**Background**

A small company builds indoor test rigs that pass a rail inspection sensor over track samples at train speed. Railways and institutes order about ten rigs a year, and the first customers are waiting. Each rig needs a long linear traversing axis to carry the sensor module. It is a mid-priced product: cost matters, but speed and life come first.

**Goals**

- 36 m of usable, level travel.
- Payload 25 kg, its centre of gravity up to 150 mm above the mounting face and 100 mm to the side.
- 13.9 m/s (50 km/h), held over at least 25 m of each pass.
- 2,220 N of running pull at the module's carrier.
- 500,000 passes in ten years.
- The module slows and stops before either end, even if the drive's position reading is wrong.

**Constraints**

- The module runs on its own battery, and no cable may trail to it. Its base is 1,050 x 140 mm and takes M8 T-nuts for 8 mm slots on a 40 mm grid.
- The customer fits one or two motors of at most 3,000 rpm. Each coupling has a 30 H7 hub with an 8 mm key. Its housing has a 95 mm spigot 3 mm long, four M8 screws on a 115 mm circle and a flange 114 mm square.
- The rig's frame holds the axis from below every 2 m, with the same T-nuts.
- Room without motors and module: 42 m long, 400 mm wide, 300 mm high.
- At most 800 kg in all. No rigid piece longer than 7 m, for the truck and the hall door.
- Dry hall with light dust, 0 to 40 °C, set up at about 20 °C.
- The rig's cabinet supplies 24 V DC and has one 8-pin M12 lead for all signals.

The designer's answer:

**What 50 km/h in 36 m asks**

I expect about 70 kg in motion: 25 kg of payload, 21 kg of cart, and the rest in whatever drives it. The full 2,220 N then gives 2,220 / 70 = 31.7 m/s². A ramp to 13.9 m/s takes 13.9² / (2 x 31.7) = 3.05 m, so two ramps leave ample distance at speed. Peak power is 2,220 x 13.9 = 31 kW.

The payload loads the guide lightly. Weight, side offset and full braking add up to 56 + 65 + 59 = 180 N of vertical force on the worst of eight rollers. Speed is the harder problem.

**Moving the cart without a cable**

A screw with a 40 mm lead would have to turn at 13.9 / 0.04 = 348 turns a second. A rack needs the motor on the cart, and so a trailing cable. A toothed belt leaves the motors at one end and nothing electrical on the cart.

At 3,000 rpm the pulley must move the belt at least 278 mm a turn. With a 10 mm pitch, 27 teeth give 13.5 m/s and 28 give 14.0, so both pulleys have 28. The pitch radius is 44.6 mm, and the pull asks 2,220 x 0.0446 = 99 N m from one motor, or half that from each of two.

**How wide a belt**

The slack strand must stay tight in a cold hall, because the aluminium beam shrinks more than the belt's steel cords. I set 2.8 kN a strand, which stretches the belt by 100 mm. At 0 °C about 2.3 kN remains, just above the pull. At 40 °C the tight strand carries 2.8 + 0.5 + 2.2 = 5.5 kN. AT10 belt 50 mm wide is rated for 7.5 kN. At 32 mm the rating would be 4.8 kN, too little.

The return strand could hang under the beam, but that needs larger pulleys and more height. It runs instead through a channel inside the beam, on a flat floor 55 mm wide. The upper strand runs along the beam's top.

**A beam that fits the truck**

The beam is an 80 x 160 mm extrusion in 6063-T6. The same section in steel would weigh nearly three times as much and break the mass limit. Six 6 m bars fall short of the 37.66 m needed, so there are seven sections of 5,380 mm. Two 8 mm dowels align each joint, and four steel splice bars in the slots hold it. The belt's tension also presses the joints shut.

**Rails for 13.9 m/s**

Ordinary recirculating ball guides stop at around 5 m/s. Grooved track rollers on 14 mm hardened, chromed shafts can run faster. Here they turn at 13.9 / (2π x 0.017) = 130 turns a second, or 7,800 rpm, which their maker must still confirm.

Screwing the rails down every 150 mm would mean 500 holes in hardened steel. Instead each rail snaps into a springy extruded strip in the beam's side slot. Studs join the rails end to end, and the joints of rails, strips and beam are staggered.

Four rollers on the right sit on concentric shafts and locate the cart. Four on the left sit on eccentric shafts with 0.8 mm of throw, which take out the play. Oiled felt wipers at both ends of every block clean the rail.

**The cart and the belt's ends**

The cart plate is 1,200 x 160 x 28 mm, with three slots on top. The outer two are uninterrupted for the module. The middle one is cut by the holes for the belt's bolts.

Each belt end is gripped over 20 teeth between a toothed plate and a clamp. At 368 N a tooth that bears 7.4 kN, while 15 teeth would only equal the 5.5 kN load. Two M8 x 100 screws push each clamp inward, with 85 mm of take-up at each end. Two M10 bolts then lock it to the plate: 2 x 20 kN x 0.15 = 6 kN of friction.

**Housings and motor faces**

Each housing is two halves of 6061-T6, closed round the pulley and two 6206 bearings. Both sides have a 95 H8 recess 3.2 mm deep and four M8 threads on the 115 mm circle. The drive pulley's keyed stubs stand 35 mm out. A cross plate and an upright post, both extruded, complete the drive end.

**Stopping before the end**

Four inductive switches sit on the left flank. A slow-down switch trips 3.5 m before each stop, and the drive brakes to 2.5 m/s whatever position it reads. A limit switch trips at 140 mm, and stopping from 2.5 m/s takes 2.5² / (2 x 31.7) = 0.1 m. All leads but the nearest lie in a slot behind snap-in covers, and all four end in a bought distribution box with an 8-pin M12 connector.

**Making ten a year**

- Beam, strips, cart plate and roller blocks are extruded. One axis alone uses 75 m of strip, but a year's cart plates take only 12 m and its blocks 5 m, so their dies must be costed. Extrusion asks for a constant section, with holes added after sawing.
- Housings are milled from plate, as 40 halves a year don't pay for a casting die. Bearing seats and dowel holes are cut from the split face in one set-up.
- Rails are sawn from hardened shafting and splice bars from flat steel, then tapped.
- Pulleys, shafts, studs, rail tips, spacers and nuts are turned. The pulleys' flanges are separate laser-cut rings with a turned flare, so that the cutter can run out of the tooth grooves.
- Clamps, toothed plates, anchors and stops are milled from bar, and the two cart covers from acetal.
- The end caps are sintered in PA12, which needs no mould for their wiper pockets.
- Flag, wipers and stop pads are laser cut, the flag then folded; the wiper springs are coiled.

Belt, bearings, rollers, switches, leads and fasteners are bought.

**Assembly and service**

The beam is joined section by section and the strips slide in. Each rail line is screwed together beside the beam, then pressed into its strips. The finished cart runs on over tapered rail tips that lift the wipers. Stops, switches and housings follow. A tape draws the belt through feed slots in the housings' free ends; it is then clamped and tensioned. Cross plate and post come last. The eccentrics are reached from below.

**Check against the brief**

- Travel: length met, 36.04 m between the limit switches, less 17 mm at 0 °C. Level depends on the frame, and the beam's sag over 2 m must be worked out.
- Payload and offset: to be tested. The 180 N a roller leaves out preload and some 63 N sideways as the offset payload brakes, and the rails carry it all into sprung strips.
- Speed: to be tested, since rollers and felt must bear it. The pulley gives 14.0 m/s at 3,000 rpm, and about 29 m remain at full speed before belt drag is counted.
- Pull: to be tested, since two margins are thin. At 0 °C 2.3 kN of tension stands against the 2.22 kN pull, and at 40 °C 6 kN of bolt friction against 5.5 kN. The tension screws stay behind the clamps if the bolts slip. At 3,000 rpm a belt tooth bears far less than 368 N, so the teeth on the pulley must be worked out, and may ask for a wider belt.
- Life: to be tested. The pulley bearings reach (19.5 / 4.4)³ = 87 million turns, or 24,000 km, against 18,000 km asked. Roller grease at 7,800 rpm, belt and felt are unproven.
- Stopping: missed if the drive fails altogether, and to be tested if only its position reading is wrong. Beyond the braking distance the limit switch leaves 40 mm, or 16 ms at 2.5 m/s, and at the far end the belt's stretch can take half of that. The flag covers a slow-down switch for only 0.16 / 13.9 = 12 ms, so the cabinet must latch that signal. If the drive fails altogether, the frame needs shock absorbers; the rubber pads are only for setting up. In the 140 mm behind a limit switch they would have to take 70 x 13.9² / 2 = 6.8 kJ, or 48 kN on average, so their stroke, and the force that module and frame can bear, must be worked out before release. That may cost a longer and heavier beam, for which the room leaves 4 m. The model doesn't have these changes yet: it still has only the rubber pads and the present beam.
- No trailing cable, module base, motor, frame and cabinet interfaces: met. The frame's T-nuts must keep clear of the splice bars, which reach 150 mm either side of each beam joint.
- Room: met, 37.97 m x 340 mm x 248 mm.
- Mass: estimated at 713 kg, to be weighed. A metre of beam, rails and belt weighs about 18 kg, so 4 m more for the shock absorbers would bring it to about 785 kg, close to the limit of 800.
- Longest rigid piece: met, 5.99 m.
- Temperature: to be tested. Each rail end has 2 mm of room and should creep about 1.9 mm, if the strips grip as intended. The beam itself grows 17 mm over 20 K, so the frame may fix it only at the drive end. Light dust: to be tested on the uncovered belt.
- Cost: not costed.

Four weak spots stay open. At the far end the belt gives about 20 mm under full pull, so a motor encoder alone doesn't locate the module; the buyer must say if that will do. The long strands sag onto the beam and rub there, so a wear test must show whether they need slide strips. Rails and upper strand are uncovered and need the rig's guards, which must stay locked until the cart stands still. The buyer hasn't confirmed these yet. The clamp bolts lie under the module, which must come off before the belt is retensioned.

design.py (build123d, millimetres) builds the pieces and their assembly, and ends with product, the parts list, where each made piece names the folder of its shop programs. Its other words: bodies: what moves as one, the first standing still; joins: how the copies of a body hold; joints: a tree, each at 0 in the pose drawn; stops: copies that meet at the end of a range; couples: gears, screws, belts and cables; cables: drawn only; order: each copy with the way it comes from, and how far; show: about six seconds of the product at work; stands: false if it is held, hung or bolted down; mounted: what a wall, door or bench holds; in_place: wound, tied or threaded where it sits; carries: the load of its use; yearly: how many are made in a year; spec: the ratings, loads, sizes and flows of such a product; tools: tool points with their payload; tolerances: datums, sizes and fits that matter, by piece. Part 1 of 2:

FILE: design.py
"""Belt-driven traversing axis with 36 m of travel, sold without a motor.

x runs across the beam, y along it from the drive end, z up.
"""
import math

from build123d import *


# Profile system: slot 8 on a 40 grid, for M8 slot nuts
GRID = 40
SLOT_W, SLOT_LIP, SLOT_ROOM, SLOT_FLOOR, SLOT_DEPTH, SLOT_BREAK = 8, 4.5, 20, 8.5, 12.25, 0.6
CORE_D = 6.8  # screw port, the core size of M8
PROFILE_R = 4
RIB_W, RIB_H = 7.8, 3  # a rib that keys a piece into a slot
CLEAR = {4: 4.5, 5: 5.5, 6: 6.6, 8: 9, 10: 11}  # clearance holes
SINK = {5: 9.5, 6: 11, 8: 14, 10: 17}  # counterbores for cap screws
BREAK = 0.5  # lead-in on bores and shafts
PIN_GRIP, PIN_SLIP = 0.02, 0.04  # a hole that keeps its dowel is reamed under size, one that comes off it over size

# Cross plate and end post
BASE_L, BASE_W, BASE_H = 340, 200, 40
BASE_SINK = 12.5  # depth of the counterbores from below
POST_W, POST_H, POST_HOLE_D, POST_HOLE_AT = 80, 174, 5, 34
LIGHT_WALL, LIGHT_BOSS = 2.5, 6.5
BASE_Y = BASE_W / 2 - POST_W
FRAME_SCREW_L, FRAME_THREAD = 50, 25  # M8

# Beam
BEAM_W, BEAM_H = 80, 160
SECTION_L, SECTIONS = 5380, 7
BEAM_WALL, BEAM_BOSS, BEAM_WEB = 5.5, 8.5, 7
CHANNEL_H = 16  # the belt returns on its back, on a flat floor 55 wide whose sawn edges are deburred
BEAM_Z = BASE_H + BEAM_H / 2
TOP = BASE_H + BEAM_H
DOWEL_D, DOWEL_L, DOWEL_DEPTH = 8, 24, 16
DOWEL_CORES = [(side * GRID / 2, 1.5 * GRID) for side in (-1, 1)]
DOWEL_HOLES = {1: DOWEL_D - PIN_GRIP, -1: DOWEL_D + PIN_SLIP}  # each end keeps one dowel and slips over the other, so a joint closes and parts by hand
SCREW_CORES = [(side * GRID / 2, -row * GRID) for side in (-1, 1) for row in (0.5, 1.5)]
SPLICE_L, SPLICE_W, SPLICE_T, SPLICE_EDGE = 300, 16, 7, 3.5
SPLICE_HOLES, SPLICE_SCREW_L = (-120, -40, 40, 120), 10

# Pulley housing, in two halves
HOUSING_W, HOUSING_L, HOUSING_H, HOUSING_R, HOUSING_EDGE = 114, 114, 180, 3, 1
HOOD_L, HOOD_GAP = 34, 0.5
PULLEY_Y, PULLEY_DROP = 54, 36  # from the housing's end, and under the beam's top
PULLEY_Z = TOP - PULLEY_DROP
POCKET_R, POCKET_DEPTH, WINDOW_H, WINDOW_DEPTH = 48, 30, 12, 27  # the windows bring the belt within the flanges' flare
FEED_SLOT_H, SILL = 8, (BEAM_H - CHANNEL_H) / 2  # the belt is drawn in through a slot in the free end, level with the channel's floor
HALF_SCREWS = [(28, 172), (103, 100), (18, 40), (96, 40)]  # y, and height over the underside
HALF_SCREW_L, HALF_SINK, HALF_THREAD = 65, 7, 17  # M6
HALF_DOWELS = [(40, 40), (103, 148)]
HALF_DOWEL_D, HALF_DOWEL_L, HALF_DOWEL_DEPTH = 6, 20, 11
HALF_DOWEL_HOLES = {1: HALF_DOWEL_D + PIN_SLIP, -1: HALF_DOWEL_D - PIN_GRIP}
FRAME_GRIP, HOUSING_DOWEL_DEPTH = 30, 10
FOOT_HOLES = [(43, BASE_Y), (43, BASE_Y + 2 * GRID)]
MOTOR_PILOT_D, MOTOR_PILOT_DEPTH, MOTOR_CIRCLE, MOTOR_THREAD = 95, 3.2, 115, 16  # face FT115 of IEC 60072 with M8, for a coupling housing with a spigot 3 long and a square flange no larger than the housing
BEAM_Y0 = HOUSING_L
BEAM_Y1 = BEAM_Y0 + SECTIONS * SECTION_L
END_Y = BEAM_Y1 + HOUSING_L
SPAN = END_Y - 2 * PULLEY_Y

# Ball bearings 6206 and bore circlips DIN 472
BEARING_BORE, BEARING_D, BEARING_W, BEARING_SPLIT = 30, 62, 16, 40
BEARING_X, BEARING_FLOAT = 35.2, 0.2
SEAT_D, SEAT_BAND = BEARING_BORE + 0.01, [-0.008, 0.001]  # 30 k5
RELIEF_D, RELIEF_DEPTH, SHAFT_HOLE_D = 52, 0.6, 36  # a sleeve passes the hole to press on the inner ring
CLIP_T, CLIP_GROOVE_D, CLIP_GROOVE_W, CLIP_B, CLIP_LUG, CLIP_GAP, CLIP_HOLE = 2, 65, 2.15, 5.5, 7.3, 8.1, 2.5
CLIP_X = BEARING_X - BEARING_FLOAT - CLIP_T
SEAT_END = BEARING_X + BEARING_W + BEARING_FLOAT

# Belt AT10 and its pulleys
PITCH, BELT_W, BELT_BACK, TOOTH_H, TOOTH_TIP, TOOTH_ANGLE = 10, 50, 2, 2.5, 5, 25
TEETH, PULLEY_D, PULLEY_W = 28, 87.3, 52
PULLEY_GROOVE_W, PULLEY_GROOVE_H, PULLEY_TIP_R = 5.4, 2.35, 1.2  # AT10 groove of ISO 17396: the belt's teeth ride on its floor, with 0.4 of flank play
PITCH_R = TEETH * PITCH / (2 * math.pi)
ROOT_R = PULLEY_D / 2 - PULLEY_GROOVE_H
LAND_R, TOOTHED_RUN = ROOT_R + TOOTH_H + 0.02, 250
SHOULDER_D, SEAT_L, SHAFT_L = 37, 17, 184
STUB_D, STUB_BAND = 29.99, [-0.01, 0]  # 30 h7 for a coupling's H7 hub, ground to the lower half so that the bearings slip over
IDLER_L = HOUSING_W - 2 * MOTOR_PILOT_DEPTH
CENTRE_D = 5  # centre holes
KEY_W, KEY_DEPTH, KEY_L = 8, 4, 33  # DIN 6885 keyway
FLANGE_D, FLANGE_T, FLANGE_PLAY, FLANGE_CIRCLE, FLANGE_SCREWS, FLANGE_SCREW_L, FLANGE_THREAD = 94, 3, 0.3, 52, 3, 10, 10  # M4
FLARE_D, FLARE_ANGLE = 87, 20  # flared as ISO 5294 asks
FLARE = (FLANGE_D - FLARE_D) / 2 * math.tan(math.radians(FLARE_ANGLE))

# Rails, their clamping strips and stops
RAIL_D, RAIL_X, RAIL_Z = 14, 47, TOP - GRID / 2
RAIL_L, RAILS, RAIL_EDGE = 5990, 6, 0.2  # trimmed from 6 m of stock
RAIL_GAP = 2  # at each end of a line, which creeps in its strip with heat and cold
TIP_L, TIP_D, TIP_TAPER_L, TIP_KEY = 30, 10, 8, 5  # a tapered tip ends each line, and lifts the wipers as the cart is run on
STUD_D, STUD_PLAY, STUD_PILOT_L, STUD_L = 7, 0.02, 20, 40  # a stud draws each joint shut while both rails lie in one V-block
STUD_THREAD, STUD_NECK_D, STUD_NECK_L, STUD_SEAT_DEPTH, STUD_DEPTH = 6, 4.6, 2, 11, 23  # each seat is ground, and runs within 0.02 of the skin beside it
# The strip is a spring: the rail is pressed in from the side and spreads its legs against the slot's lips, and its jaws then grip with 3 N a mm
# It has its shape as extruded: the legs slide along the slot with play, and the jaws' sloping ends, which draw the rail inward, stand closer than it by their spring travel
STRIP_WALL, STRIP_DEPTH, JAW_REACH, JAW_LEAD, JAW_GRIP, MOUTH_GRIP, LEG_PLAY, HOOK_H = 1.4, 11.5, 1.8, 0.6, 0.1, 0.4, 0.1, 1.2
STOP_SET = 3  # the far stops slide up to the strips, which takes the scatter of the sawn lengths
STOP_L, STOP_T, STOP_H, STOP_R, STOP_SINK, STOP_SCREW_L = 54, 21, 30, 2, 12, 20
PAD_T, PAD_GAP = 8, 1
LINE_L = BEAM_Y1 - BEAM_Y0 - 2 * STOP_L - STOP_SET
SHORT_STRIP_L = LINE_L - RAILS * RAIL_L
SHORT_RAIL_L = SHORT_STRIP_L - 2 * (RAIL_GAP + TIP_L)

# Cart
CART_W, CART_T, CART_R = 160, 28, 2
CART_L = 1200
CART_Z = TOP + 20
CART_Y = PULLEY_Y + 966 * PITCH  # the cart stands where its clamps mesh with the belt
CART_TOP_SLOTS, CART_LOW_SLOTS = (-GRID, 0, GRID), (-1.5 * GRID, -GRID / 2, GRID / 2, 1.5 * GRID)
PEG_D, PEG_GRIP, PEG_L, PEG_X, PEG_Z = 6, 0.09, 8, GRID / 2, 20
PEG_GROOVES, PEG_GROOVE_D, PEG_GROOVE_W = (2, 5), 5.2, 1.5  # they leave three rings that grip
NOTCH_W, NOTCH_H, NOTCH_R = 12, 5, 2.5  # the ribs of clamp and anchor pass under the cover, and a blade prises it off there

# Roller blocks, about the roller's centre with x away from the beam
BLOCK_W, BLOCK_L, BLOCK_R, BLOCKS = 58, 60, 3, 4
BLOCK_IN = 28
BLOCK_OUT = BLOCK_W - BLOCK_IN
BLOCK_TOP = CART_Z - RAIL_Z
BLOCK_LOW = BLOCK_TOP - BLOCK_W
BLOCK_PITCH = (CART_L - BLOCK_L) / (BLOCKS - 1)
ROLLER_BORE, ROLLER_D, ROLLER_W, ROLLER_RIM, ROLLER_HUB, ROLLER_REACH = 12, 39.9, 20, 18, 19, 24
ROLLER_X = RAIL_X + ROLLER_REACH
MOUTH_R, CAVITY_BACK, CAVITY_R = 11, 22, 5
SIDE_SLOT_Z, SIDE_SLOT_ROOM, SIDE_SLOT_DEPTH = 20, 15, 10
BOLT_X, BOLT_Y, BOLT_L, KEY_HOLE_D = 1.5 * GRID - ROLLER_X, 21, 16, 7.5
BOLT_SLOT_W, BOLT_ROOM_D, BOLT_ROOM_H = 8.5, 15, 5
DRAIN_D, DRAIN_X, DRAIN_Y = 3, -21.5, 10
NUT_D, NUT_T, NOSE_D, NUT_HOLE_D, NUT_HOLE_CIRCLE, NUT_HOLE_DEPTH = 22, 6.5, 17, 3, 16, 4
SPACER_T, SPACER_PLAY, SPOT_D = 3, 0.1, 21.5
SPOT_Z = ROLLER_W / 2 + SPACER_T
SHAFT_PLAY, SHAFT_THREAD = 0.03, 10
FIXED_SEAT_Z, FIXED_BORE_Z, FIXED_END_Z, FIXED_NECK_D, FIXED_NECK_L, FIXED_KEY = 24, 27, 39, 7.8, 3, 5
THROW, JOURNAL_D, JOURNAL_LEAD, HEAD_D, HEAD_T, HEAD_SINK_D, HEAD_SINK = 0.8, 14, 0.15, 20, 4.5, 21, 5
FINE_PITCH, FINE_NECK_D, FINE_NECK_L, ECCENTRIC_KEY = 1, 8.5, 2, 4  # a thin nut, whose five turns bear 8 kN at 90 MPa
ECCENTRIC_END_Z, ECCENTRIC_LOW_Z, ECCENTRIC_TOP_Z = BLOCK_LOW + BREAK, BREAK - ROLLER_W / 2, SPOT_Z + BREAK
HEAD_Z = BLOCK_TOP - HEAD_SINK
HEX_DEPTH, HEX_PILOT_DEPTH, HEX_PILOT_OVER, SET_SCREW_L = 5, 6.5, 0.1, 12

# End caps and wipers
CAP_T, CAP_EDGE, CAP_SCREW_X, CAP_SINK_D, CAP_SINK, CAP_THREAD = 4.5, 1.5, 10, 14, 2.8, 12
PAN_D, PAN_H, PAN_SLOT, PAN_L = 13, 4.3, 2, 12
OIL_D, OIL_X = 5, 1
CARRIER_T, CARRIER_END, CARRIER_PLAY = 6, 14, 0.3
WIPER_T, WIPER_H, WIPER_FRONT, WIPER_BACK, WIPER_PLAY, WIPER_TRAVEL = 4, 16, -20, -5, 0.2, 2
BARB_H, BARB_L, WIPER_WEAR = 1.5, 4, 1  # the felt's barbs squeeze into the cap, and stop it that far out when the cart is off the rails
SPRING_D, SPRING_WIRE, SPRING_L, SPRING_FREE, SPRING_COILS = 4, 0.4, 14, 20, 12

# Belt clamps and tensioners: a pretension of 2.8 kN stretches the belt 100 mm. The two ends take up 170, and stand at 110
CLAMP_W, CLAMP_L, CLAMP_TEETH = 82, 200, 20  # at 368 N a tooth they bear 7.4 kN
TAKE_UP, TAKEN_UP = 85, 55  # at each end
CLAMP_Z = PULLEY_Z + ROOT_R + TOOTH_H  # where clamp and toothed plate meet
CLAMP_H = CART_Z - CLAMP_Z
CLAMP_CHANNEL_W, CLAMP_CHANNEL_H = 51, 1.9  # the channel keeps the teeth in their grooves
CLAMP_SCREW_X, CLAMP_SCREW_PITCH, CLAMP_SCREWS, CLAMP_GRIP, CLAMP_SCREW_L = 34, 56, 4, 6, 12  # M5
CLAMP_SPOTS = [(side * CLAMP_SCREW_X, (k - (CLAMP_SCREWS - 1) / 2) * CLAMP_SCREW_PITCH) for side in (1, -1) for k in range(CLAMP_SCREWS)]
TOOTHED_T, GROOVE_W, GROOVE_L = 6, 5.1, 56
ANCHOR_W, ANCHOR_L, ANCHOR_T, ANCHOR_H, ANCHOR_CHANNEL_W = 66, 70, 10, 16, 52
ANCHOR_Y = (CART_L - ANCHOR_L) / 2
CLAMP_Y = CART_L / 2 - ANCHOR_L - TAKEN_UP - CLAMP_L / 2
BELT_L = math.ceil((2 * SPAN + TEETH * PITCH - 2 * CLAMP_Y + CLAMP_L) / 100) * 100  # as ordered; it is trimmed to fill both clamps
ANCHOR_SINK, ANCHOR_SCREW_L = 12.5, 25  # M10
TENSION_Z, TENSION_L, TENSION_THREAD, TENSION_HOLE_D, TENSION_SEAT = CART_Z - 4, 100, 16, 8.5, 3  # two M8 in the anchor push each clamp inward
TENSION_SPOT, DRILL_POINT = 2.5, 118  # their tips centre in the cone of a drilled spot
# Two M10 at 20 kN then bolt the clamp to the cart plate through a long hole, and carry the belt's changing pull by friction
LOCK_PITCH, LOCK_SINK_W, WASHER_BORE, WASHER_D, WASHER_T = 40, 21, 10.5, 20, 2
LOCK_SINK, LOCK_SLOT_L, LOCK_SLOT_Y = ANCHOR_SINK + WASHER_T, TAKE_UP + LOCK_PITCH, CLAMP_Y + TAKEN_UP - TAKE_UP / 2

# Limit and slow-down switches on the left flank
SWITCH_L, SWITCH_T, SWITCH_H, SWITCH_Z, SWITCH_GRIP, SWITCH_SCREW_L = 40, 12, 19, TOP - 1.5 * GRID, 10, 20
# The full pull brakes 70 kg from 13.9 m/s in 3.1 m. Past a slow-down switch the drive brakes to 2.5 m/s, whatever its encoder says; from that it stops in 100.
SLOW_RUN, LIMIT_RUN = 3500, 140  # from where each trips to the stop, which leaves 36,044 of travel; the near slow-down switch is also home
FLAG_T, FLAG_R, FLAG_GAP, FLAG_X, FLAG_TOP_W, FLAG_LOW_W = 2, 2, 2, 69, 17, 26
FLAG_L, FLAG_LOW_L, FLAG_HOLE_Y = 210, 160, 93  # the flag stays over a limit switch up to the stop
FLAG_H = CART_Z - (SWITCH_Z + SWITCH_H / 2 + FLAG_GAP)
BOX_Y, BOX_Z, BOX_L, BOX_H, BOX_T, BOX_SCREW_PITCH, PORT_PITCH = 450, SWITCH_Z - GRID, 60, 54, 16, 30, 13
LEAD_D = 2.5
COVER_L, COVER_W, COVER_T, COVER_BARB = 3200, 11, 0.8, 0.4  # strips that shut the leads into their slot

# Round connectors, coding A: M8 with three pins at the switches and the box's ports, M12 with eight pins to the cabinet
PLUG_D, PLUG_L, PLUG_NUT_L, PLUG_TAIL_D, PLUG_TAIL_L, PLUG_IN, PLUG_Z = 9.6, 32, 8, 6, 10, 6, 6
M8_L, M8_CORE, M8_PINS, M8_CIRCLE = 8, 5.6, 3, 3.4
M12_L, M12_CORE, M12_PINS, M12_CIRCLE = 12, 8.4, 8, 5.5
CONTACT_D, CODE_W = 1, 0.9

# Slot nuts
TNUT_L, TNUT_W, TNUT_T, TNUT_EDGE, TNUT_RIB, TNUT_END, TNUT_BALL, TNUT_OUT = 22, 13.5, 6.4, 4, 1.2, 8, 3.5, 1.3

NEAR_STOP = BEAM_Y0 + STOP_L + PAD_T + CART_L / 2 + CAP_T  # the cart's middle at each stop
FAR_STOP = END_Y - NEAR_STOP - STOP_SET
SWITCH_YS = [NEAR_STOP + run - FLAG_LOW_L / 2 for run in (LIMIT_RUN, SLOW_RUN)] + [FAR_STOP - run + FLAG_LOW_L / 2 for run in (SLOW_RUN, LIMIT_RUN)]
UP = (Align.CENTER, Align.CENTER, Align.MIN)
DOWN = (Align.CENTER, Align.CENTER, Align.MAX)


def facing(origin, way, x_way=None):
    """A place whose z points along way."""
    return Location(Plane(origin, x_dir=x_way, z_dir=way))


def mirrored(half):
    """A closed outline from its right half."""
    return half + [(-u, v) for u, v in reversed(half)]


# Sections of the extrusions

def t_slot(room=SLOT_ROOM, depth=SLOT_DEPTH):
    """A slot that opens toward +y at the origin."""
    knee = depth - (room - SLOT_FLOOR) / 2
    with BuildSketch() as slot:
        Polygon(*mirrored([(SLOT_FLOOR / 2, -depth), (room / 2, -knee), (room / 2, -SLOT_LIP), (SLOT_W / 2, -SLOT_LIP),
                           (SLOT_W / 2, -SLOT_BREAK), (SLOT_W / 2 + SLOT_BREAK, 0)]), align=None)
    return slot.sketch


def hollow(size, wall, boss):
    """The void between two rows of slots, across a profile of that size."""
    narrow, wide = (GRID - SLOT_ROOM) / 2 - wall, GRID / 2 - boss
    knee = size / 2 - (SLOT_DEPTH - (SLOT_ROOM - SLOT_FLOOR) / 2) - wall * math.tan(math.radians(22.5))
    upper = [(wide, knee - wide + narrow), (narrow, knee), (narrow, size / 2 - wall)]
    with BuildSketch() as void:
        Polygon(*mirrored([(u, -v) for u, v in reversed(upper)] + upper), align=None)
    return void.sketch


def slotted(width, height):
    """A profile's outline with its slots and screw ports."""
    columns, rows = width // GRID, height // GRID
    with BuildSketch() as section:
        RectangleRounded(width, height, PROFILE_R)
        for turn, count, reach in ((0, columns, height), (90, rows, width), (180, columns, height), (270, rows, width)):
            with Locations(Rot(Z=turn) * Pos(0, reach / 2)), GridLocations(GRID, 0, count, 1):
                add(t_slot(), mode=Mode.SUBTRACT)
        with GridLocations(GRID, GRID, columns, rows):
            Circle(CORE_D / 2, mode=Mode.SUBTRACT)
    return section.sketch


def beam_section():
    with BuildSketch() as section:
        add(slotted(BEAM_W, BEAM_H))
        add(hollow(BEAM_H, BEAM_WALL, BEAM_BOSS), mode=Mode.SUBTRACT)
        with GridLocations(0, 2 * GRID, 1, 2):
            add(hollow(BEAM_W, BEAM_WALL, BEAM_BOSS), rotation=90, mode=Mode.SUBTRACT)
        with GridLocations(0, CHANNEL_H + BEAM_WEB, 1, 2):  # floor and roof of the belt's channel
            Rectangle(GRID - 2 * BEAM_BOSS, BEAM_WEB)
        add(hollow(BEAM_W, BEAM_WALL, (GRID - CHANNEL_H) / 2), rotation=90, mode=Mode.SUBTRACT)
    return section.sketch


def post_section():
    corner = GRID / 2 - LIGHT_BOSS
    with BuildSketch() as section:
        add(slotted(POST_W, POST_W))
        for turn in (0, 90):
            add(hollow(POST_W, LIGHT_WALL, LIGHT_BOSS), rotation=turn, mode=Mode.SUBTRACT)
        fillet([v for v in section.vertices() if abs(abs(v.X) - corner) + abs(abs(v.Y) - corner) < 0.01], LIGHT_BOSS - 1)
        with GridLocations(2 * POST_HOLE_AT, 2 * POST_HOLE_AT, 2, 2):
            Circle(POST_HOLE_D / 2, mode=Mode.SUBTRACT)
    return section.sketch


def base_section():
    with BuildSketch() as section:
        add(slotted(BASE_W, BASE_H))
        with GridLocations(GRID, 0, BASE_W // GRID - 1, 1):
            add(hollow(BASE_H, BEAM_WALL, BEAM_BOSS), mode=Mode.SUBTRACT)
    return section.sketch


def cart_section():
    with BuildSketch() as section:
        RectangleRounded(CART_W, CART_T, CART_R, align=(Align.CENTER, Align.MIN))
        with Locations(*[(x, CART_T) for x in CART_TOP_SLOTS]):
            add(t_slot(), mode=Mode.SUBTRACT)
        with Locations(*[(x, 0) for x in CART_LOW_SLOTS]):
            add(t_slot(), rotation=180, mode=Mode.SUBTRACT)
    return section.sketch


def strip_section():
    """Two jaws round the rail, on a U that hooks behind the slot's lips; the rail's centre is the origin."""
    face, leg = BEAM_W / 2 - RAIL_X, SLOT_W / 2 - LEG_PLAY
    lip, bend = face - SLOT_LIP, face - STRIP_DEPTH + leg
    with BuildSketch() as section:
        Circle(RAIL_D / 2 + STRIP_WALL)
        with Locations((face, 0)):
            Rectangle(JAW_REACH + JAW_LEAD - face, 2 * RAIL_D, align=(Align.MIN, Align.CENTER), mode=Mode.INTERSECT)
        with Locations((bend, 0)):
            Circle(leg)
        upper = [(lip - 2 * HOOK_H, leg), (lip - 1.5 * HOOK_H, leg + HOOK_H), (lip - HOOK_H, leg + HOOK_H), (lip, leg), (face - SLOT_BREAK, leg), (face, leg + SLOT_BREAK), (0, leg + SLOT_BREAK)]
        Polygon(*[(u, -v) for u, v in [(bend, leg), *upper]], *reversed([(bend, leg), *upper]), align=None)
        with Locations((bend / 2, 0)):
            SlotCenterToCenter(-bend, 2 * (leg - STRIP_WALL), mode=Mode.SUBTRACT)
        Ellipse(RAIL_D / 2, RAIL_D / 2 - JAW_GRIP, mode=Mode.SUBTRACT)
        mouth = math.sqrt((RAIL_D / 2) ** 2 - JAW_REACH ** 2) - MOUTH_GRIP
        Polygon((0, RAIL_D / 2 - JAW_GRIP), (JAW_REACH, mouth), (JAW_REACH + JAW_LEAD, mouth), (JAW_REACH + JAW_LEAD, RAIL_D / 2), (0, RAIL_D / 2), align=None)
        mirror(about=Plane.XZ)
        Polygon((JAW_REACH, -mouth), (JAW_REACH + JAW_LEAD, -mouth - JAW_LEAD / 2), (JAW_REACH + JAW_LEAD, mouth + JAW_LEAD / 2), (JAW_REACH, mouth), align=None, mode=Mode.SUBTRACT)
    return section.sketch


def splice_section():
    with BuildSketch() as section:
        Polygon(*mirrored([(SPLICE_W / 2 - SPLICE_T + SPLICE_EDGE, -SPLICE_T), (SPLICE_W / 2, -SPLICE_EDGE), (SPLICE_W / 2, 0)]), align=None)
    return section.sketch


def block_outline():
    with BuildSketch() as outline:
        with Locations((-BLOCK_IN, BLOCK_LOW)):
            RectangleRounded(BLOCK_W, BLOCK_W, BLOCK_R, align=(Align.MIN, Align.MIN))
    return outline.sketch


def block_section():
    with BuildSketch() as section:
        add(block_outline())
        with Locations((CAVITY_BACK, 0)):
            RectangleRounded(2 * BLOCK_W, 2 * MOUTH_R, CAVITY_R, align=(Align.MAX, Align.CENTER), mode=Mode.SUBTRACT)
        with Locations((BLOCK_OUT, SIDE_SLOT_Z)):
            add(t_slot(SIDE_SLOT_ROOM, SIDE_SLOT_DEPTH), rotation=-90, mode=Mode.SUBTRACT)
    return section.sketch


# Beam and rails

def make_beam_section():
    with BuildPart() as beam:
        with BuildSketch(Plane.XZ):
            add(beam_section())
        extrude(amount=-SECTION_L)
        for y, way in ((0, 1), (SECTION_L, -1)):  # both ends alike, so that any section fits anywhere
            for x, z in DOWEL_CORES:
                with Locations(facing((x, y, z), (0, -way, 0))):
                    CounterSinkHole(DOWEL_HOLES[way * math.copysign(1, x)] / 2, DOWEL_D / 2 + BREAK, DOWEL_DEPTH, 90)
            with Locations(*[facing((x, y, z), (0, way, 0)) for x, z in SCREW_CORES]):
                Cylinder(8 / 2, FRAME_THREAD, align=UP, mode=Mode.SUBTRACT)
    return beam.part


def make_splice_bar():
    with BuildPart() as bar:
        with BuildSketch(Plane.XZ):
            add(splice_section())
        extrude(amount=SPLICE_L / 2, both=True)
        with Locations(*[(0, y, 0) for y in SPLICE_HOLES]):
            Hole(8 / 2)
    return bar.part


def rail(length):
    with BuildPart() as rod:
        Cylinder(RAIL_D / 2, length, align=UP)
        chamfer(rod.edges().filter_by(GeomType.CIRCLE), RAIL_EDGE)
        with Locations(facing((0, 0, 0), (0, 0, -1)), facing((0, 0, length), (0, 0, 1))):
            CounterSinkHole(STUD_D / 2, STUD_D / 2 + BREAK, STUD_SEAT_DEPTH, 90)
            Hole(STUD_THREAD / 2, STUD_DEPTH)
    return rod.part


def make_rail():
    return rail(RAIL_L)


def make_short_rail():
    return rail(SHORT_RAIL_L)


def stud_profile():
    """Radius and height of one half, from its end to the pilot."""
    end, pilot, r = STUD_L / 2, STUD_PILOT_L / 2, (STUD_D - STUD_PLAY) / 2
    return [(STUD_NECK_D / 2, end), (STUD_THREAD / 2, end - (STUD_THREAD - STUD_NECK_D) / 2), (STUD_THREAD / 2, pilot + STUD_NECK_L),
            (STUD_NECK_D / 2, pilot + STUD_NECK_L), (STUD_NECK_D / 2, pilot), (r - BREAK, pilot), (r, pilot - BREAK)]


def make_rail_stud():
    half = [(0, STUD_L / 2)] + stud_profile()
    with BuildPart() as stud:
        with BuildSketch(Plane.XZ):
            Polygon(*[(r, -z) for r, z in half], *reversed(half), align=None)
        revolve(axis=Axis.Z)
    return stud.part


def tip_profile():
    """Radius and height, from the threaded end over the shoulder at z = 0 to the taper."""
    r, pilot = RAIL_D / 2, (STUD_D - STUD_PLAY) / 2
    return stud_profile() + [(pilot, 0), (r - RAIL_EDGE, 0), (r, -RAIL_EDGE), (r, TIP_TAPER_L - TIP_L), (TIP_D / 2, -TIP_L)]


def make_rail_tip():
    with BuildPart() as tip:
        with BuildSketch(Plane.XZ):
            Polygon((0, -TIP_L), *reversed(tip_profile()), (0, STUD_L / 2), align=None)
        revolve(axis=Axis.Z)
        with BuildSketch(Plane.XY.offset(-TIP_L)):
            RegularPolygon(TIP_KEY / 2, 6, major_radius=False)
        extrude(amount=HEX_DEPTH, mode=Mode.SUBTRACT)
        with Locations((0, 0, -TIP_L)):
            Cylinder((TIP_KEY + HEX_PILOT_OVER) / 2, HEX_PILOT_DEPTH, align=UP, mode=Mode.SUBTRACT)
    return tip.part


def rail_strip(length):
    with BuildPart() as strip:
        with BuildSketch():
            add(strip_section())
        extrude(amount=length)
    return strip.part


def make_rail_strip():
    return rail_strip(RAIL_L)


def make_short_rail_strip():
    return rail_strip(SHORT_STRIP_L)


def make_rail_stop():
    """Lies with z = 0 on the beam's flank, x along the rail."""
    with BuildPart() as stop:
        with BuildSketch():
            RectangleRounded(STOP_L, STOP_H, STOP_R)
        extrude(amount=STOP_T)
        chamfer(stop.faces().sort_by(Axis.Z)[-1].edges(), BREAK)
        Box(STOP_L, RIB_W, RIB_H, align=DOWN)
        with Locations((0, 0, STOP_T)):
            CounterBoreHole(CLEAR[8] / 2, SINK[8] / 2, STOP_SINK)
    return stop.part


def pad_corners():
    """The pad lies outside and under the rail; about the rail's centre."""
    inner, outer = BEAM_W / 2 - RAIL_X + PAD_GAP, BEAM_W / 2 - RAIL_X + STOP_T
    beside, under = RAIL_D / 2 + PAD_GAP, -RAIL_D / 2 - STRIP_WALL - PAD_GAP
    return [(inner, -STOP_H / 2), (outer, -STOP_H / 2), (outer, STOP_H / 2), (beside, STOP_H / 2), (beside, under), (inner, under)]


def make_stop_pad():
    with BuildPart() as pad:
        with BuildSketch() as flat:
            Polygon(*pad_corners(), align=None)
            fillet(flat.vertices(), STOP_R)
        extrude(amount=PAD_T / 2, both=True)
    return pad.part


# Drive and idler ends

def housing_half(side):
    """The split face is x = 0, the outer end y = 0, the underside z = 0. The right half takes the screws' heads, the left their threads."""
    outer, axis = side * HOUSING_W / 2, PULLEY_Z - BASE_H
    out, back = (side, 0, 0), (-side, 0, 0)
    with BuildPart() as half:
        with BuildSketch(Plane.YZ) as outline:
            Rectangle(HOUSING_L, HOUSING_H, align=(Align.MIN, Align.MIN))
            fillet(outline.vertices().group_by(Axis.X)[0], HOUSING_R)
        extrude(amount=outer)
        rim = half.faces().sort_by(Axis((0, 0, 0), out))[-1].edges()
        chamfer(rim.sort_by(Axis.Y)[:-1], HOUSING_EDGE)
        with Locations((side * BEAM_W / 4, HOUSING_L, HOUSING_H)):  # hood over the belt
            Box(BEAM_W / 2, HOOD_L, HOUSING_H - BEAM_H - HOOD_GAP, align=(Align.CENTER, Align.MIN, Align.MAX))
        with BuildSketch(Plane.YZ):  # pulley pocket
            with Locations((PULLEY_Y, axis)):
                Circle(POCKET_R)
        extrude(amount=side * POCKET_DEPTH, mode=Mode.SUBTRACT)
        with BuildSketch(Plane.YZ):  # a window for each strand, and the feed slot
            with Locations((PULLEY_Y, axis + POCKET_R)):
                Rectangle(HOUSING_L, WINDOW_H, align=(Align.MIN, Align.MAX))
            with Locations((PULLEY_Y, SILL)):
                Rectangle(HOUSING_L, CHANNEL_H, align=(Align.MIN, Align.MIN))
                Rectangle(PULLEY_Y, FEED_SLOT_H, align=(Align.MAX, Align.MIN))
        extrude(amount=side * WINDOW_DEPTH, mode=Mode.SUBTRACT)
        with Locations(facing((0, PULLEY_Y, axis), out)):  # bearing seat H7, its lip and circlip groove
            Cylinder(BEARING_D / 2, SEAT_END, align=UP, mode=Mode.SUBTRACT)
            Cylinder(RELIEF_D / 2, SEAT_END + RELIEF_DEPTH, align=UP, mode=Mode.SUBTRACT)
            Cylinder(SHAFT_HOLE_D / 2, HOUSING_W, align=UP, mode=Mode.SUBTRACT)
            with Locations((0, 0, POCKET_DEPTH)):
                Cone(BEARING_D / 2 + BREAK, BEARING_D / 2, BREAK, align=UP, mode=Mode.SUBTRACT)
            with Locations((0, 0, CLIP_X + CLIP_T)):
                Cylinder(CLIP_GROOVE_D / 2, CLIP_GROOVE_W, align=DOWN, mode=Mode.SUBTRACT)
        with Locations(facing((outer, PULLEY_Y, axis), back, (0, 1, 0))):  # face for the coupling housing
            Cylinder(MOTOR_PILOT_D / 2, MOTOR_PILOT_DEPTH, align=UP, mode=Mode.SUBTRACT)
            with PolarLocations(MOTOR_CIRCLE / 2, 4, 45):
                Cylinder(8 / 2, MOTOR_THREAD, align=UP, mode=Mode.SUBTRACT)
        with Locations(*[facing((0, y, z), out) for y, z in HALF_DOWELS]):
            Cylinder(HALF_DOWEL_HOLES[side] / 2, HALF_DOWEL_DEPTH, align=UP, mode=Mode.SUBTRACT)
        if side > 0:
            with Locations(*[facing((outer, y, z), out) for y, z in HALF_SCREWS]):
                CounterBoreHole(CLEAR[6] / 2, SINK[6] / 2, HALF_SINK)
        else:
            with Locations(*[facing((0, y, z), out) for y, z in HALF_SCREWS]):
                Cylinder(6 / 2, HALF_THREAD, align=UP, mode=Mode.SUBTRACT)
        with Locations(*[facing((x, 0, BEAM_H / 2 + z), (0, -1, 0)) for x, z in SCREW_CORES if x * side > 0]):
            CounterBoreHole(CLEAR[8] / 2, SINK[8] / 2, HOUSING_L - FRAME_GRIP)
        with Locations(*[facing((x, HOUSING_L, BEAM_H / 2 + z), (0, -1, 0)) for x, z in DOWEL_CORES if x * side > 0]):
            Cylinder(DOWEL_HOLES[-side] / 2, HOUSING_DOWEL_DEPTH, align=UP, mode=Mode.SUBTRACT)
        with Locations(*[(side * x, y, 0) for x, y in FOOT_HOLES]):
            Cylinder(8 / 2, FRAME_THREAD, align=UP, mode=Mode.SUBTRACT)
    return half.part


def make_right_housing_half():
    return housing_half(1)


def make_left_housing_half():
    return housing_half(-1)


def groove_outline(width, depth):
    """A groove for the belt's tooth, from the middle of its floor up along x."""
    top = width / 2 + depth * math.tan(math.radians(TOOTH_ANGLE))
    return [(0, -width / 2), (depth, -top), (depth, top), (0, width / 2)]


def toothed_section():
    with BuildSketch() as section:
        Circle(PULLEY_D / 2)
        with PolarLocations(ROOT_R, TEETH):
            Polygon(*groove_outline(PULLEY_GROOVE_W, 2 * PULLEY_GROOVE_H), align=None, mode=Mode.SUBTRACT)
        fillet([v for v in section.vertices() if math.hypot(v.X, v.Y) > PULLEY_D / 2 - 0.01], PULLEY_TIP_R)
    return section.sketch


def pulley_profile(length):
    """Radius and height of one half, from the shaft's end to the teeth."""
    end, seat = length / 2, BEARING_X + SEAT_L
    return [(STUB_D / 2 - BREAK, end), (STUB_D / 2, end - BREAK), (STUB_D / 2, seat + BREAK), (SEAT_D / 2, seat),
            (SEAT_D / 2, BEARING_X), (SHOULDER_D / 2 - BREAK, BEARING_X), (SHOULDER_D / 2, BEARING_X - BREAK),
            (SHOULDER_D / 2, PULLEY_W / 2)]


def pulley(length, keyed):
    """Pulley and shaft in one piece, about z; a groove and the keyways point along x."""
    half = [(0, length / 2 - CENTRE_D / 2 / math.tan(math.radians(30))), (CENTRE_D / 2, length / 2)] + pulley_profile(length)
    with BuildPart() as wheel:
        with BuildSketch(Plane.XZ):
            Polygon(*[(r, -z) for r, z in half], *reversed(half), align=None)
        revolve(axis=Axis.Z)
        with BuildSketch():
            add(toothed_section())
        extrude(amount=PULLEY_W / 2, both=True)
        for way in (1, -1):
            with Locations((0, 0, way * PULLEY_W / 2)), PolarLocations(FLANGE_CIRCLE / 2, FLANGE_SCREWS):
                Cylinder(4 / 2, FLANGE_THREAD, align=DOWN if way > 0 else UP, mode=Mode.SUBTRACT)
        if keyed:
            with BuildSketch(Plane.YZ.offset(STUB_D / 2)):
                with GridLocations(0, length, 1, 2):
                    SlotOverall(2 * KEY_L, KEY_W, rotation=90)
            extrude(amount=-KEY_DEPTH, mode=Mode.SUBTRACT)
    return wheel.part


def make_drive_pulley():
    return pulley(SHAFT_L, True)


def make_idler_pulley():
    return pulley(IDLER_L, False)


def make_pulley_flange():
    """Lies with z = 0 on the pulley."""
    bore = (SHOULDER_D + FLANGE_PLAY) / 2
    with BuildPart() as flange:
        with BuildSketch(Plane.XZ):
            Polygon((bore, 0), (FLARE_D / 2, 0), (FLANGE_D / 2, FLARE), (FLANGE_D / 2, FLANGE_T), (bore, FLANGE_T), align=None)
        revolve(axis=Axis.Z)
        with PolarLocations(FLANGE_CIRCLE / 2, FLANGE_SCREWS):
            Hole(CLEAR[4] / 2)
    return flange.part


def base_holes():
    """The screws into housing and post, about the cross plate's middle."""
    return ([(side * x, y - BASE_Y) for side in (-1, 1) for x, y in FOOT_HOLES]
            + [(side * GRID / 2, -POST_W / 2 + row * GRID / 2 - BASE_Y) for side in (-1, 1) for row in (-1, 1)])


def make_cross_plate():
    with BuildPart() as plate:
        with BuildSketch(Plane.YZ):
            add(base_section())
        extrude(amount=BASE_L / 2, both=True)
        with Locations(*[facing((x, y, -BASE_H / 2), (0, 0, -1)) for x, y in base_holes()]):
            CounterBoreHole(CLEAR[8] / 2, SINK[8] / 2, BASE_SINK)
    return plate.part


def make_end_post():
    with BuildPart() as post:
        with BuildSketch():
            add(post_section())
        extrude(amount=POST_H)
        with GridLocations(GRID, GRID, 2, 2):
            Cylinder(8 / 2, FRAME_THREAD, align=UP, mode=Mode.SUBTRACT)
    return post.part


# Cart

def make_cart_plate():
    with BuildPart() as plate:
        with BuildSketch(Plane.XZ):
            add(cart_section())
        extrude(amount=CART_L / 2, both=True)
        with Locations((0, -ANCHOR_Y, CART_T), (0, ANCHOR_Y, CART_T)):
            CounterBoreHole(CLEAR[10] / 2, SINK[10] / 2, ANCHOR_SINK)
        for width, depth in ((LOCK_SINK_W, LOCK_SINK), (CLEAR[10], CART_T)):  # long holes for the clamps' bolts
            with BuildSketch(Plane.XY.offset(CART_T)):
                with GridLocations(0, 2 * LOCK_SLOT_Y, 1, 2):
                    SlotCenterToCenter(LOCK_SLOT_L, width, rotation=90)
            extrude(amount=-depth, mode=Mode.SUBTRACT)
        with Locations(*[facing((side * PEG_X, way * CART_L / 2, PEG_Z), (0, -way, 0)) for side in (-1, 1) for way in (-1, 1)]):
            Cylinder(PEG_D / 2, PEG_L + 1, align=UP, mode=Mode.SUBTRACT)
    return plate.part


def make_cart_cover():
    """Lies with z = 0 on the plate's end; its pegs are pressed in."""
    with BuildPart() as cover:
        with BuildSketch():
            RectangleRounded(CART_W, CART_T, CART_R, align=(Align.CENTER, Align.MIN))
        extrude(amount=CAP_T)
        chamfer(cover.faces().sort_by(Axis.Z)[-1].edges(), 2 * BREAK)
        with BuildSketch():
            with GridLocations(GRID, 0, 2, 1):
                RectangleRounded(NOTCH_W, 2 * NOTCH_H, NOTCH_R)
        extrude(amount=CAP_T, mode=Mode.SUBTRACT)
        with Locations((-PEG_X, PEG_Z), (PEG_X, PEG_Z)):
            Cylinder((PEG_D + PEG_GRIP) / 2, PEG_L, align=DOWN)
        chamfer(cover.edges().group_by(Axis.Z)[0], BREAK)
        with BuildSketch(*[Plane.XY.offset(-z) for z in PEG_GROOVES]):
            with Locations((-PEG_X, PEG_Z), (PEG_X, PEG_Z)):
                Circle(PEG_D)
                Circle(PEG_GROOVE_D / 2, mode=Mode.SUBTRACT)
        extrude(amount=-PEG_GROOVE_W, mode=Mode.SUBTRACT)
    return cover.part


def roller_block(eccentric):
    with BuildPart() as block:
        with BuildSketch(Plane.XZ):
            add(block_section())
        extrude(amount=BLOCK_L / 2, both=True)
        with Locations((0, 0, BLOCK_LOW)):
            Cylinder(NUT_D / 2, -BLOCK_LOW, align=UP, mode=Mode.SUBTRACT)
            Cylinder(SPOT_D / 2, SPOT_Z - BLOCK_LOW, align=UP, mode=Mode.SUBTRACT)
            with Locations((BOLT_X, -BOLT_Y), (BOLT_X, BOLT_Y)):  # the key reaches the mounting screws from below
                Cylinder(KEY_HOLE_D / 2, BLOCK_W, align=UP, mode=Mode.SUBTRACT)
            with Locations((DRAIN_X, -DRAIN_Y), (DRAIN_X, DRAIN_Y)):
                Cylinder(DRAIN_D / 2, -BLOCK_LOW, align=UP, mode=Mode.SUBTRACT)
        if eccentric:
            with Locations((0, 0, BLOCK_TOP)):
                CounterBoreHole(JOURNAL_D / 2, HEAD_SINK_D / 2, HEAD_SINK)
        else:
            Cylinder(ROLLER_BORE / 2, FIXED_BORE_Z, align=UP, mode=Mode.SUBTRACT)
            Cylinder(SHAFT_THREAD / 2, BLOCK_TOP, align=UP, mode=Mode.SUBTRACT)
        for width, top, height in ((BOLT_SLOT_W, 0, SLOT_LIP), (BOLT_ROOM_D, SLOT_LIP, BOLT_ROOM_H)):  # T-slots for the screws' heads
            with BuildSketch(Plane.XY.offset(BLOCK_TOP - top)):
                with Locations((BOLT_X, -BLOCK_L / 2), (BOLT_X, BLOCK_L / 2)):
                    SlotCenterToCenter(BLOCK_L - 2 * BOLT_Y, width, rotation=90)
            extrude(amount=-height, mode=Mode.SUBTRACT)
        with Locations(facing((0, 0, SIDE_SLOT_Z), (1, 0, 0))):
            Cylinder(6 / 2, BLOCK_OUT - SIDE_SLOT_DEPTH, align=UP, mode=Mode.SUBTRACT)
        with Locations(*[facing((CAP_SCREW_X, way * BLOCK_L / 2, SIDE_SLOT_Z), (0, -way, 0)) for way in (-1, 1)]):
            Cylinder(8 / 2, CAP_THREAD, align=UP, mode=Mode.SUBTRACT)
    return block.part


def make_fixed_block():
    return roller_block(False)


def make_eccentric_block():
    return roller_block(True)


def disc_profile():
    """The flush disc in a block's underside, and its nose on the roller's inner ring."""
    r, top = (NUT_D - 2 * SHAFT_PLAY) / 2, BLOCK_LOW + NUT_T
    return [(r - BREAK, BLOCK_LOW), (r, BLOCK_LOW + BREAK), (r, top - BREAK), (r - BREAK, top), (NOSE_D / 2, top), (NOSE_D / 2, -ROLLER_W / 2)]


def thread_end(z, way):
    """The chamfered end of a roller shaft's thread."""
    return [(SHAFT_THREAD / 2, z - way), (SHAFT_THREAD / 2 - 1, z)]


def concentric_profile():
    r = (ROLLER_BORE - SHAFT_PLAY) / 2
    return (disc_profile() + [(r, -ROLLER_W / 2), (r, FIXED_SEAT_Z - BREAK), (r - BREAK, FIXED_SEAT_Z), (FIXED_NECK_D / 2, FIXED_SEAT_Z),
                              (FIXED_NECK_D / 2, FIXED_SEAT_Z + FIXED_NECK_L), (SHAFT_THREAD / 2, FIXED_SEAT_Z + FIXED_NECK_L)] + thread_end(FIXED_END_Z, 1))


def make_concentric_shaft():
    with BuildPart() as shaft:
        with BuildSketch(Plane.XZ):
            Polygon((0, BLOCK_LOW), *concentric_profile(), (0, FIXED_END_Z), align=None)
        revolve(axis=Axis.Z)
        with BuildSketch(Plane.XY.offset(BLOCK_LOW)):
            RegularPolygon(FIXED_KEY / 2, 6, major_radius=False)
        extrude(amount=HEX_DEPTH, mode=Mode.SUBTRACT)
        with Locations((0, 0, BLOCK_LOW)):  # pilot hole, with room for the broach's chips
            Cylinder((FIXED_KEY + HEX_PILOT_OVER) / 2, HEX_PILOT_DEPTH, align=UP, mode=Mode.SUBTRACT)
    return shaft.part


def eccentric_profile(seat_r):
    r, neck = (JOURNAL_D - SHAFT_PLAY) / 2, ECCENTRIC_LOW_Z - FINE_NECK_L
    return (thread_end(ECCENTRIC_END_Z, -1)[::-1]
            + [(SHAFT_THREAD / 2, neck), (FINE_NECK_D / 2, neck), (FINE_NECK_D / 2, ECCENTRIC_LOW_Z), (seat_r, ECCENTRIC_LOW_Z), (seat_r, ECCENTRIC_TOP_Z),
               (r - JOURNAL_LEAD, ECCENTRIC_TOP_Z), (r, ECCENTRIC_TOP_Z + BREAK), (r, HEAD_Z), (HEAD_D / 2, HEAD_Z), (HEAD_D / 2, HEAD_Z + HEAD_T - BREAK), (HEAD_D / 2 - BREAK, HEAD_Z + HEAD_T)])


def make_eccentric_shaft():
    """The roller's seat is off centre along y, in the middle of its adjustment."""
    with BuildPart() as shaft:
        with BuildSketch(Plane.XZ):
            Polygon((0, ECCENTRIC_END_Z), *eccentric_profile(SHAFT_THREAD / 2), (0, HEAD_Z + HEAD_T), align=None)
        revolve(axis=Axis.Z)
        with Locations((0, THROW, ECCENTRIC_LOW_Z)):
            Cylinder((ROLLER_BORE - SHAFT_PLAY) / 2, ECCENTRIC_TOP_Z - ECCENTRIC_LOW_Z, align=UP)
        with BuildSketch(Plane.XY.offset(ECCENTRIC_END_Z)):
            RegularPolygon(ECCENTRIC_KEY / 2, 6, major_radius=False)
        extrude(amount=HEX_DEPTH, mode=Mode.SUBTRACT)
        with Locations((0, 0, ECCENTRIC_END_Z)):
            Cylinder((ECCENTRIC_KEY + HEX_PILOT_OVER) / 2, HEX_PILOT_DEPTH, align=UP, mode=Mode.SUBTRACT)
    return shaft.part


def make_spanner_nut():
    with BuildPart() as nut:
        with BuildSketch(Plane.XZ):
            Polygon((SHAFT_THREAD / 2, BLOCK_LOW), *disc_profile(), (SHAFT_THREAD / 2, -ROLLER_W / 2), align=None)
        revolve(axis=Axis.Z)
        with Locations((0, 0, BLOCK_LOW)), PolarLocations(NUT_HOLE_CIRCLE / 2, 4):
            Cylinder(NUT_HOLE_D / 2, NUT_HOLE_DEPTH, align=UP, mode=Mode.SUBTRACT)
    return nut.part


def ring(bore, outside, width):
    with BuildPart() as body:
        Cylinder(outside / 2, width, align=UP)
        Hole(bore / 2)
    return body.part


def make_roller_spacer():
    return ring(ROLLER_BORE + SPACER_PLAY, ROLLER_HUB, SPACER_T)


def end_cap(way):
    """Lies with y = 0 on the block's end and looks along way; behind it a carrier holds wiper and spring."""
    room = WIPER_T + 2 * WIPER_PLAY
    with BuildPart() as cap:
        with BuildSketch(Plane.XZ):
            add(block_outline())
        extrude(amount=-way * CAP_T)
        fillet(cap.faces().sort_by(Axis((0, 0, 0), (0, way, 0)))[-1].edges(), CAP_EDGE)
        with BuildSketch(Plane.XZ):
            with Locations((CARRIER_END, 0)):
                RectangleRounded(CARRIER_END - WIPER_FRONT - 3, 2 * (MOUTH_R - CARRIER_PLAY), 1, align=(Align.MAX, Align.CENTER))
        extrude(amount=way * CARRIER_T)
        with BuildSketch(Plane.XZ):  # opening for the rail
            with Locations((-ROLLER_REACH - MOUTH_R, 0)):
                SlotCenterToCenter(2 * MOUTH_R, 2 * MOUTH_R)
        extrude(amount=CARRIER_T, both=True, mode=Mode.SUBTRACT)
        with BuildSketch(Plane.XZ):
            with Locations((WIPER_BACK + WIPER_TRAVEL, 0)):
                Rectangle(BLOCK_IN, WIPER_H + 2 * WIPER_PLAY, align=(Align.MAX, Align.CENTER))
                Rectangle(WIPER_TRAVEL + BARB_L + WIPER_WEAR, WIPER_H + 2 * (BARB_H + WIPER_PLAY), align=(Align.MAX, Align.CENTER))
            with Locations((WIPER_BACK, 0)):
                Rectangle(SPRING_L, room, align=(Align.MIN, Align.CENTER))
        extrude(amount=way * room, mode=Mode.SUBTRACT)
        with Locations(facing((OIL_X, way * CAP_T, 0), (0, way, 0))):
            Hole(OIL_D / 2, CAP_T + room / 2)
        with Locations(facing((CAP_SCREW_X, way * CAP_T, SIDE_SLOT_Z), (0, way, 0))):
            CounterBoreHole(CLEAR[8] / 2, CAP_SINK_D / 2, CAP_SINK)
    return cap.part


def make_left_end_cap():
    return end_cap(1)


def make_right_end_cap():
    return end_cap(-1)


def wiper_edge():
    """The felt's upper edge with its barb, from the back to the front."""
    edge, barb = WIPER_H / 2, WIPER_BACK - BARB_L
    return [(WIPER_BACK, edge), (barb + BARB_H, edge + BARB_H), (barb, edge + BARB_H), (barb, edge), (WIPER_FRONT, edge)]


def make_wiper():
    with BuildPart() as wiper:
        with BuildSketch():
            Polygon(*wiper_edge(), *[(u, -v) for u, v in reversed(wiper_edge())], align=None)
            with Locations((-ROLLER_REACH, 0)):
                Circle(RAIL_D / 2, mode=Mode.SUBTRACT)
        extrude(amount=WIPER_T / 2, both=True)
    return wiper.part


def make_wiper_spring():
    return ring(SPRING_D - 2 * SPRING_WIRE, SPRING_D, SPRING_L)


def make_belt_clamp():
    """Lies with z = 0 on the toothed plate; its ribs slide in the cart's slots, and the tension screws bear in its end at -y."""
    with BuildPart() as clamp:
        Box(CLAMP_W, CLAMP_L, CLAMP_H, align=UP)
        with Locations((0, 0, CLAMP_H)), GridLocations(GRID, 0, 2, 1):
            Box(RIB_W, CLAMP_L, RIB_H, align=UP)
        Box(CLAMP_CHANNEL_W, CLAMP_L, CLAMP_CHANNEL_H, align=UP, mode=Mode.SUBTRACT)
        with Locations(*[(x, y, CLAMP_H) for x, y in CLAMP_SPOTS]):
            CounterBoreHole(CLEAR[5] / 2, SINK[5] / 2, CLAMP_H - CLAMP_GRIP)
        with GridLocations(0, LOCK_PITCH, 1, 2):
            Hole(10 / 2)
        with Locations(*[facing((side * GRID / 2, -CLAMP_L / 2, TENSION_Z - CLAMP_Z), (0, -1, 0)) for side in (-1, 1)]):
            Hole(TENSION_HOLE_D / 2, TENSION_SPOT)
            with Locations((0, 0, -TENSION_SPOT)):
                Cone(0, TENSION_HOLE_D / 2, TENSION_HOLE_D / 2 / math.tan(math.radians(DRILL_POINT / 2)), align=DOWN, mode=Mode.SUBTRACT)
    return clamp.part


def make_toothed_plate():
    with BuildPart() as plate:
        Box(CLAMP_W, CLAMP_L, TOOTHED_T, align=DOWN)
        with BuildSketch(Plane.XY.offset(-TOOTH_H)):
            with GridLocations(0, PITCH, 1, CLAMP_TEETH):
                SlotOverall(GROOVE_L, GROOVE_W)
        extrude(amount=TOOTH_H, taper=-TOOTH_ANGLE, mode=Mode.SUBTRACT)
        with Locations(*CLAMP_SPOTS):
            Hole(5 / 2)
    return plate.part

def make_belt_anchor():
    """Hangs with z = 0 under the cart plate's end and straddles the belt; the tension screws come from -y."""
    with BuildPart() as anchor:
        Box(ANCHOR_W, ANCHOR_L, ANCHOR_H, align=DOWN)
        with Locations((0, 0, -ANCHOR_T)):
            Box(ANCHOR_CHANNEL_W, ANCHOR_L, ANCHOR_H, align=DOWN, mode=Mode.SUBTRACT)
        with GridLocations(GRID, 0, 2, 1):
            Box(RIB_W, ANCHOR_L, RIB_H, align=UP)
        Hole(10 / 2)
        with Locations(*[facing((side * GRID / 2, -ANCHOR_L / 2, TENSION_Z - CART_Z), (0, -1, 0)) for side in (-1, 1)]):
            CounterBoreHole(8 / 2, TENSION_HOLE_D / 2, ANCHOR_L - TENSION_THREAD)
    return anchor.part


def flag_taper():
    """Depths under the top between which the flag's web narrows."""
    return 3 * (FLAG_T + FLAG_R), FLAG_H - 3 * (FLAG_T + FLAG_R)


def make_switch_flag():
    """Hangs with z = 0 under the cart plate; the web's outside is x = 0."""
    upper, lower = flag_taper()
    with BuildPart() as flag:
        with BuildSketch(Plane.XZ):
            RectangleRounded(2 * FLAG_LOW_W, FLAG_H, FLAG_R + FLAG_T, align=(Align.MIN, Align.MAX))
            with Locations((FLAG_T, -FLAG_T)):
                RectangleRounded(2 * FLAG_LOW_W, FLAG_H - 2 * FLAG_T, FLAG_R, align=(Align.MIN, Align.MAX), mode=Mode.SUBTRACT)
            Polygon((0, 0), (0, -FLAG_H), (FLAG_LOW_W, -FLAG_H), (FLAG_LOW_W, -lower), (FLAG_TOP_W, -upper), (FLAG_TOP_W, 0), align=None, mode=Mode.INTERSECT)
        extrude(amount=FLAG_L / 2, both=True)
        with BuildSketch(Plane.YZ):
            Polygon(*mirrored([(FLAG_LOW_L / 2, -FLAG_H), (FLAG_LOW_L / 2, -lower), (FLAG_L / 2, -upper), (FLAG_L / 2, 0)]), align=None)
        extrude(amount=FLAG_LOW_W, mode=Mode.INTERSECT)
        with Locations((FLAG_X - 1.5 * GRID, 0)), GridLocations(0, 2 * FLAG_HOLE_Y, 1, 2):
            Hole(CLEAR[5] / 2, FLAG_T)
    return flag.part


# Bought parts

def belt_point(run, along, radius):
    """y and z of a point on the tooth that lies run along the pitch line from the top of the drive pulley; a tooth keeps its shape on the pulleys."""
    wrap = TEETH * PITCH / 2
    run %= 2 * (SPAN + wrap)
    way, run = (1, run) if run < SPAN + wrap else (-1, run - SPAN - wrap)
    turn = max(run - SPAN, 0) / PITCH_R
    return (SPAN / 2 + way * (min(run, SPAN) - SPAN / 2 + radius * math.sin(turn) + along * math.cos(turn)),
            way * (radius * math.cos(turn) - along * math.sin(turn)))


def make_belt():
    wrap, loop = TEETH * PITCH // 2, 2 * SPAN + TEETH * PITCH
    toothed = [(0, TOOTHED_RUN), (CART_Y - PULLEY_Y, CART_L / 2 + TOOTHED_RUN), (SPAN + wrap / 2, wrap / 2 + TOOTHED_RUN), (loop, wrap + TOOTHED_RUN)]
    runs = [run for run in range(0, loop, PITCH) if any(abs(run - middle) <= reach for middle, reach in toothed)]
    root = TOOTH_TIP / 2 + TOOTH_H * math.tan(math.radians(TOOTH_ANGLE))
    tooth = [(-root, LAND_R), (-TOOTH_TIP / 2, LAND_R - TOOTH_H), (TOOTH_TIP / 2, LAND_R - TOOTH_H), (root, LAND_R)]
    inside = [belt_point(run, along, radius) for run in runs for along, radius in tooth]
    with BuildPart() as belt:
        with BuildLine(Plane.YZ.offset(-BELT_W / 2)) as back:
            r = LAND_R + BELT_BACK
            Line((0, r), (SPAN, r))
            ThreePointArc((SPAN, r), (SPAN + r, 0), (SPAN, -r))
            Line((SPAN, -r), (0, -r))
            ThreePointArc((0, -r), (-r, 0), (0, r))
        extrude(Face(back.wire(), [Wire.make_polygon([(-BELT_W / 2, y, z) for y, z in inside])]), amount=BELT_W, dir=(1, 0, 0), clean=False)
    return belt.part


def make_bearing_inner_ring():
    return ring(BEARING_BORE, BEARING_SPLIT, BEARING_W)


def make_bearing_outer_ring():
    with BuildPart() as outer:
        add(ring(BEARING_SPLIT + 0.1, BEARING_D, BEARING_W))
        chamfer(outer.edges().filter_by(GeomType.CIRCLE).group_by(SortBy.RADIUS)[-1], BREAK)
        with Locations((0, 0, 0), (0, 0, BEARING_W)):  # the seals lie back from the rings' faces
            Cylinder(RELIEF_D / 2, 1, mode=Mode.SUBTRACT)
    return outer.part


def make_circlip():
    outer = CLIP_GROOVE_D / 2
    reach, across = outer - CLIP_LUG + CLIP_HOLE, CLIP_GAP / 2 + CLIP_HOLE
    turn = math.asin(across / reach)
    with BuildPart() as clip:
        with BuildSketch() as flat:
            Circle(outer + CLIP_B)
            with Locations((0, -0.2 * CLIP_B)):
                Circle(outer - 0.8 * CLIP_B, mode=Mode.SUBTRACT)
            with Locations(Rot(Z=math.degrees(turn)) * Pos(-CLIP_GAP / 4, -outer)):
                Rectangle(2 * CLIP_HOLE + CLIP_GAP / 2, 2 * CLIP_LUG)
            mirror(about=Plane.YZ)
            Circle(outer, mode=Mode.INTERSECT)
            Rectangle(CLIP_GAP, 2 * outer, align=(Align.CENTER, Align.MAX), mode=Mode.SUBTRACT)
            fillet(flat.vertices(), 0.2 * CLIP_B)
            with Locations(*[(side * across, -reach * math.cos(turn)) for side in (-1, 1)]):
                Circle(CLIP_HOLE / 2, mode=Mode.SUBTRACT)
        extrude(amount=CLIP_T)
    return clip.part


def make_roller_inner_ring():
    return ring(ROLLER_BORE, ROLLER_HUB, ROLLER_W)


def make_roller_outer_ring():
    with BuildPart() as roller:
        with BuildSketch(Plane.XZ) as section:
            with Locations((ROLLER_D / 2, 0)):
                Rectangle((ROLLER_D - ROLLER_HUB - 0.1) / 2, ROLLER_RIM, align=(Align.MAX, Align.CENTER))
            chamfer(section.vertices().group_by(Axis.X)[-1], BREAK)
            with Locations((ROLLER_REACH, 0)):
                Circle(RAIL_D / 2 + 0.01, mode=Mode.SUBTRACT)
        revolve(axis=Axis.Z)
    return roller.part


def shank(d, length):
    with BuildPart() as body:
        Cylinder(d / 2, length, align=DOWN)
        chamfer(body.edges().sort_by(Axis.Z)[0], min(0.6, d / 10))
    return body.part


def hexagon(key, top, depth):
    with BuildPart() as body:
        with BuildSketch(Plane.XY.offset(top)):
            RegularPolygon(key / 2, 6, major_radius=False)
        extrude(amount=-depth)
    return body.part


def cap_screw(d, length):
    """ISO 4762."""
    head, key = {5: (8.5, 4), 6: (10, 5), 8: (13, 6), 10: (16, 8)}[d]
    with BuildPart() as screw:
        Cylinder(head / 2, d, align=UP)
        chamfer(screw.edges().sort_by(Axis.Z)[-1], d / 12)
        add(shank(d, length))
        add(hexagon(key, d, 0.55 * d), mode=Mode.SUBTRACT)
    return screw.part


def button_screw(d, length):
    """ISO 7380."""
    head, height, key = {4: (7.6, 2.2, 2.5), 8: (14, 4.4, 5)}[d]
    with BuildPart() as screw:
        with BuildSketch(Plane.XZ):
            with BuildLine():
                Polyline((0.6 * key, height), (0, height), (0, 0), (head / 2, 0), (head / 2, 0.15 * height))
                RadiusArc((head / 2, 0.15 * height), (0.6 * key, height), -0.45 * head)
            make_face()
        revolve(axis=Axis.Z)
        add(shank(d, length))
        add(hexagon(key, height, 0.6 * height), mode=Mode.SUBTRACT)
    return screw.part


def set_screw(d, length):
    """ISO 4026."""
    with BuildPart() as screw:
        add(shank(d, length))
        add(hexagon(d / 2, 0, min(0.39 * length, d)), mode=Mode.SUBTRACT)
    return screw.part


def make_pan_screw():
    with BuildPart() as screw:
        Cylinder(PAN_D / 2, PAN_H, align=UP)
        fillet(screw.edges().sort_by(Axis.Z)[-1], 1.5)
        add(shank(8, PAN_L))
        with Locations((0, 0, PAN_H)):
            Box(PAN_D, PAN_SLOT, PAN_SLOT, align=DOWN, mode=Mode.SUBTRACT)
    return screw.part


def dowel(d, length):
    """ISO 8734, with its lead at z = 0."""
    lead = d / 5
    with BuildPart() as pin:
        with Locations((0, 0, lead)):
            Cylinder(d / 2, length - lead, align=UP)
        fillet(pin.edges().sort_by(Axis.Z)[-1], 0.08 * d)
        Cone(d / 2 - lead * math.tan(math.radians(15)), d / 2, lead, align=UP)
    return pin.part
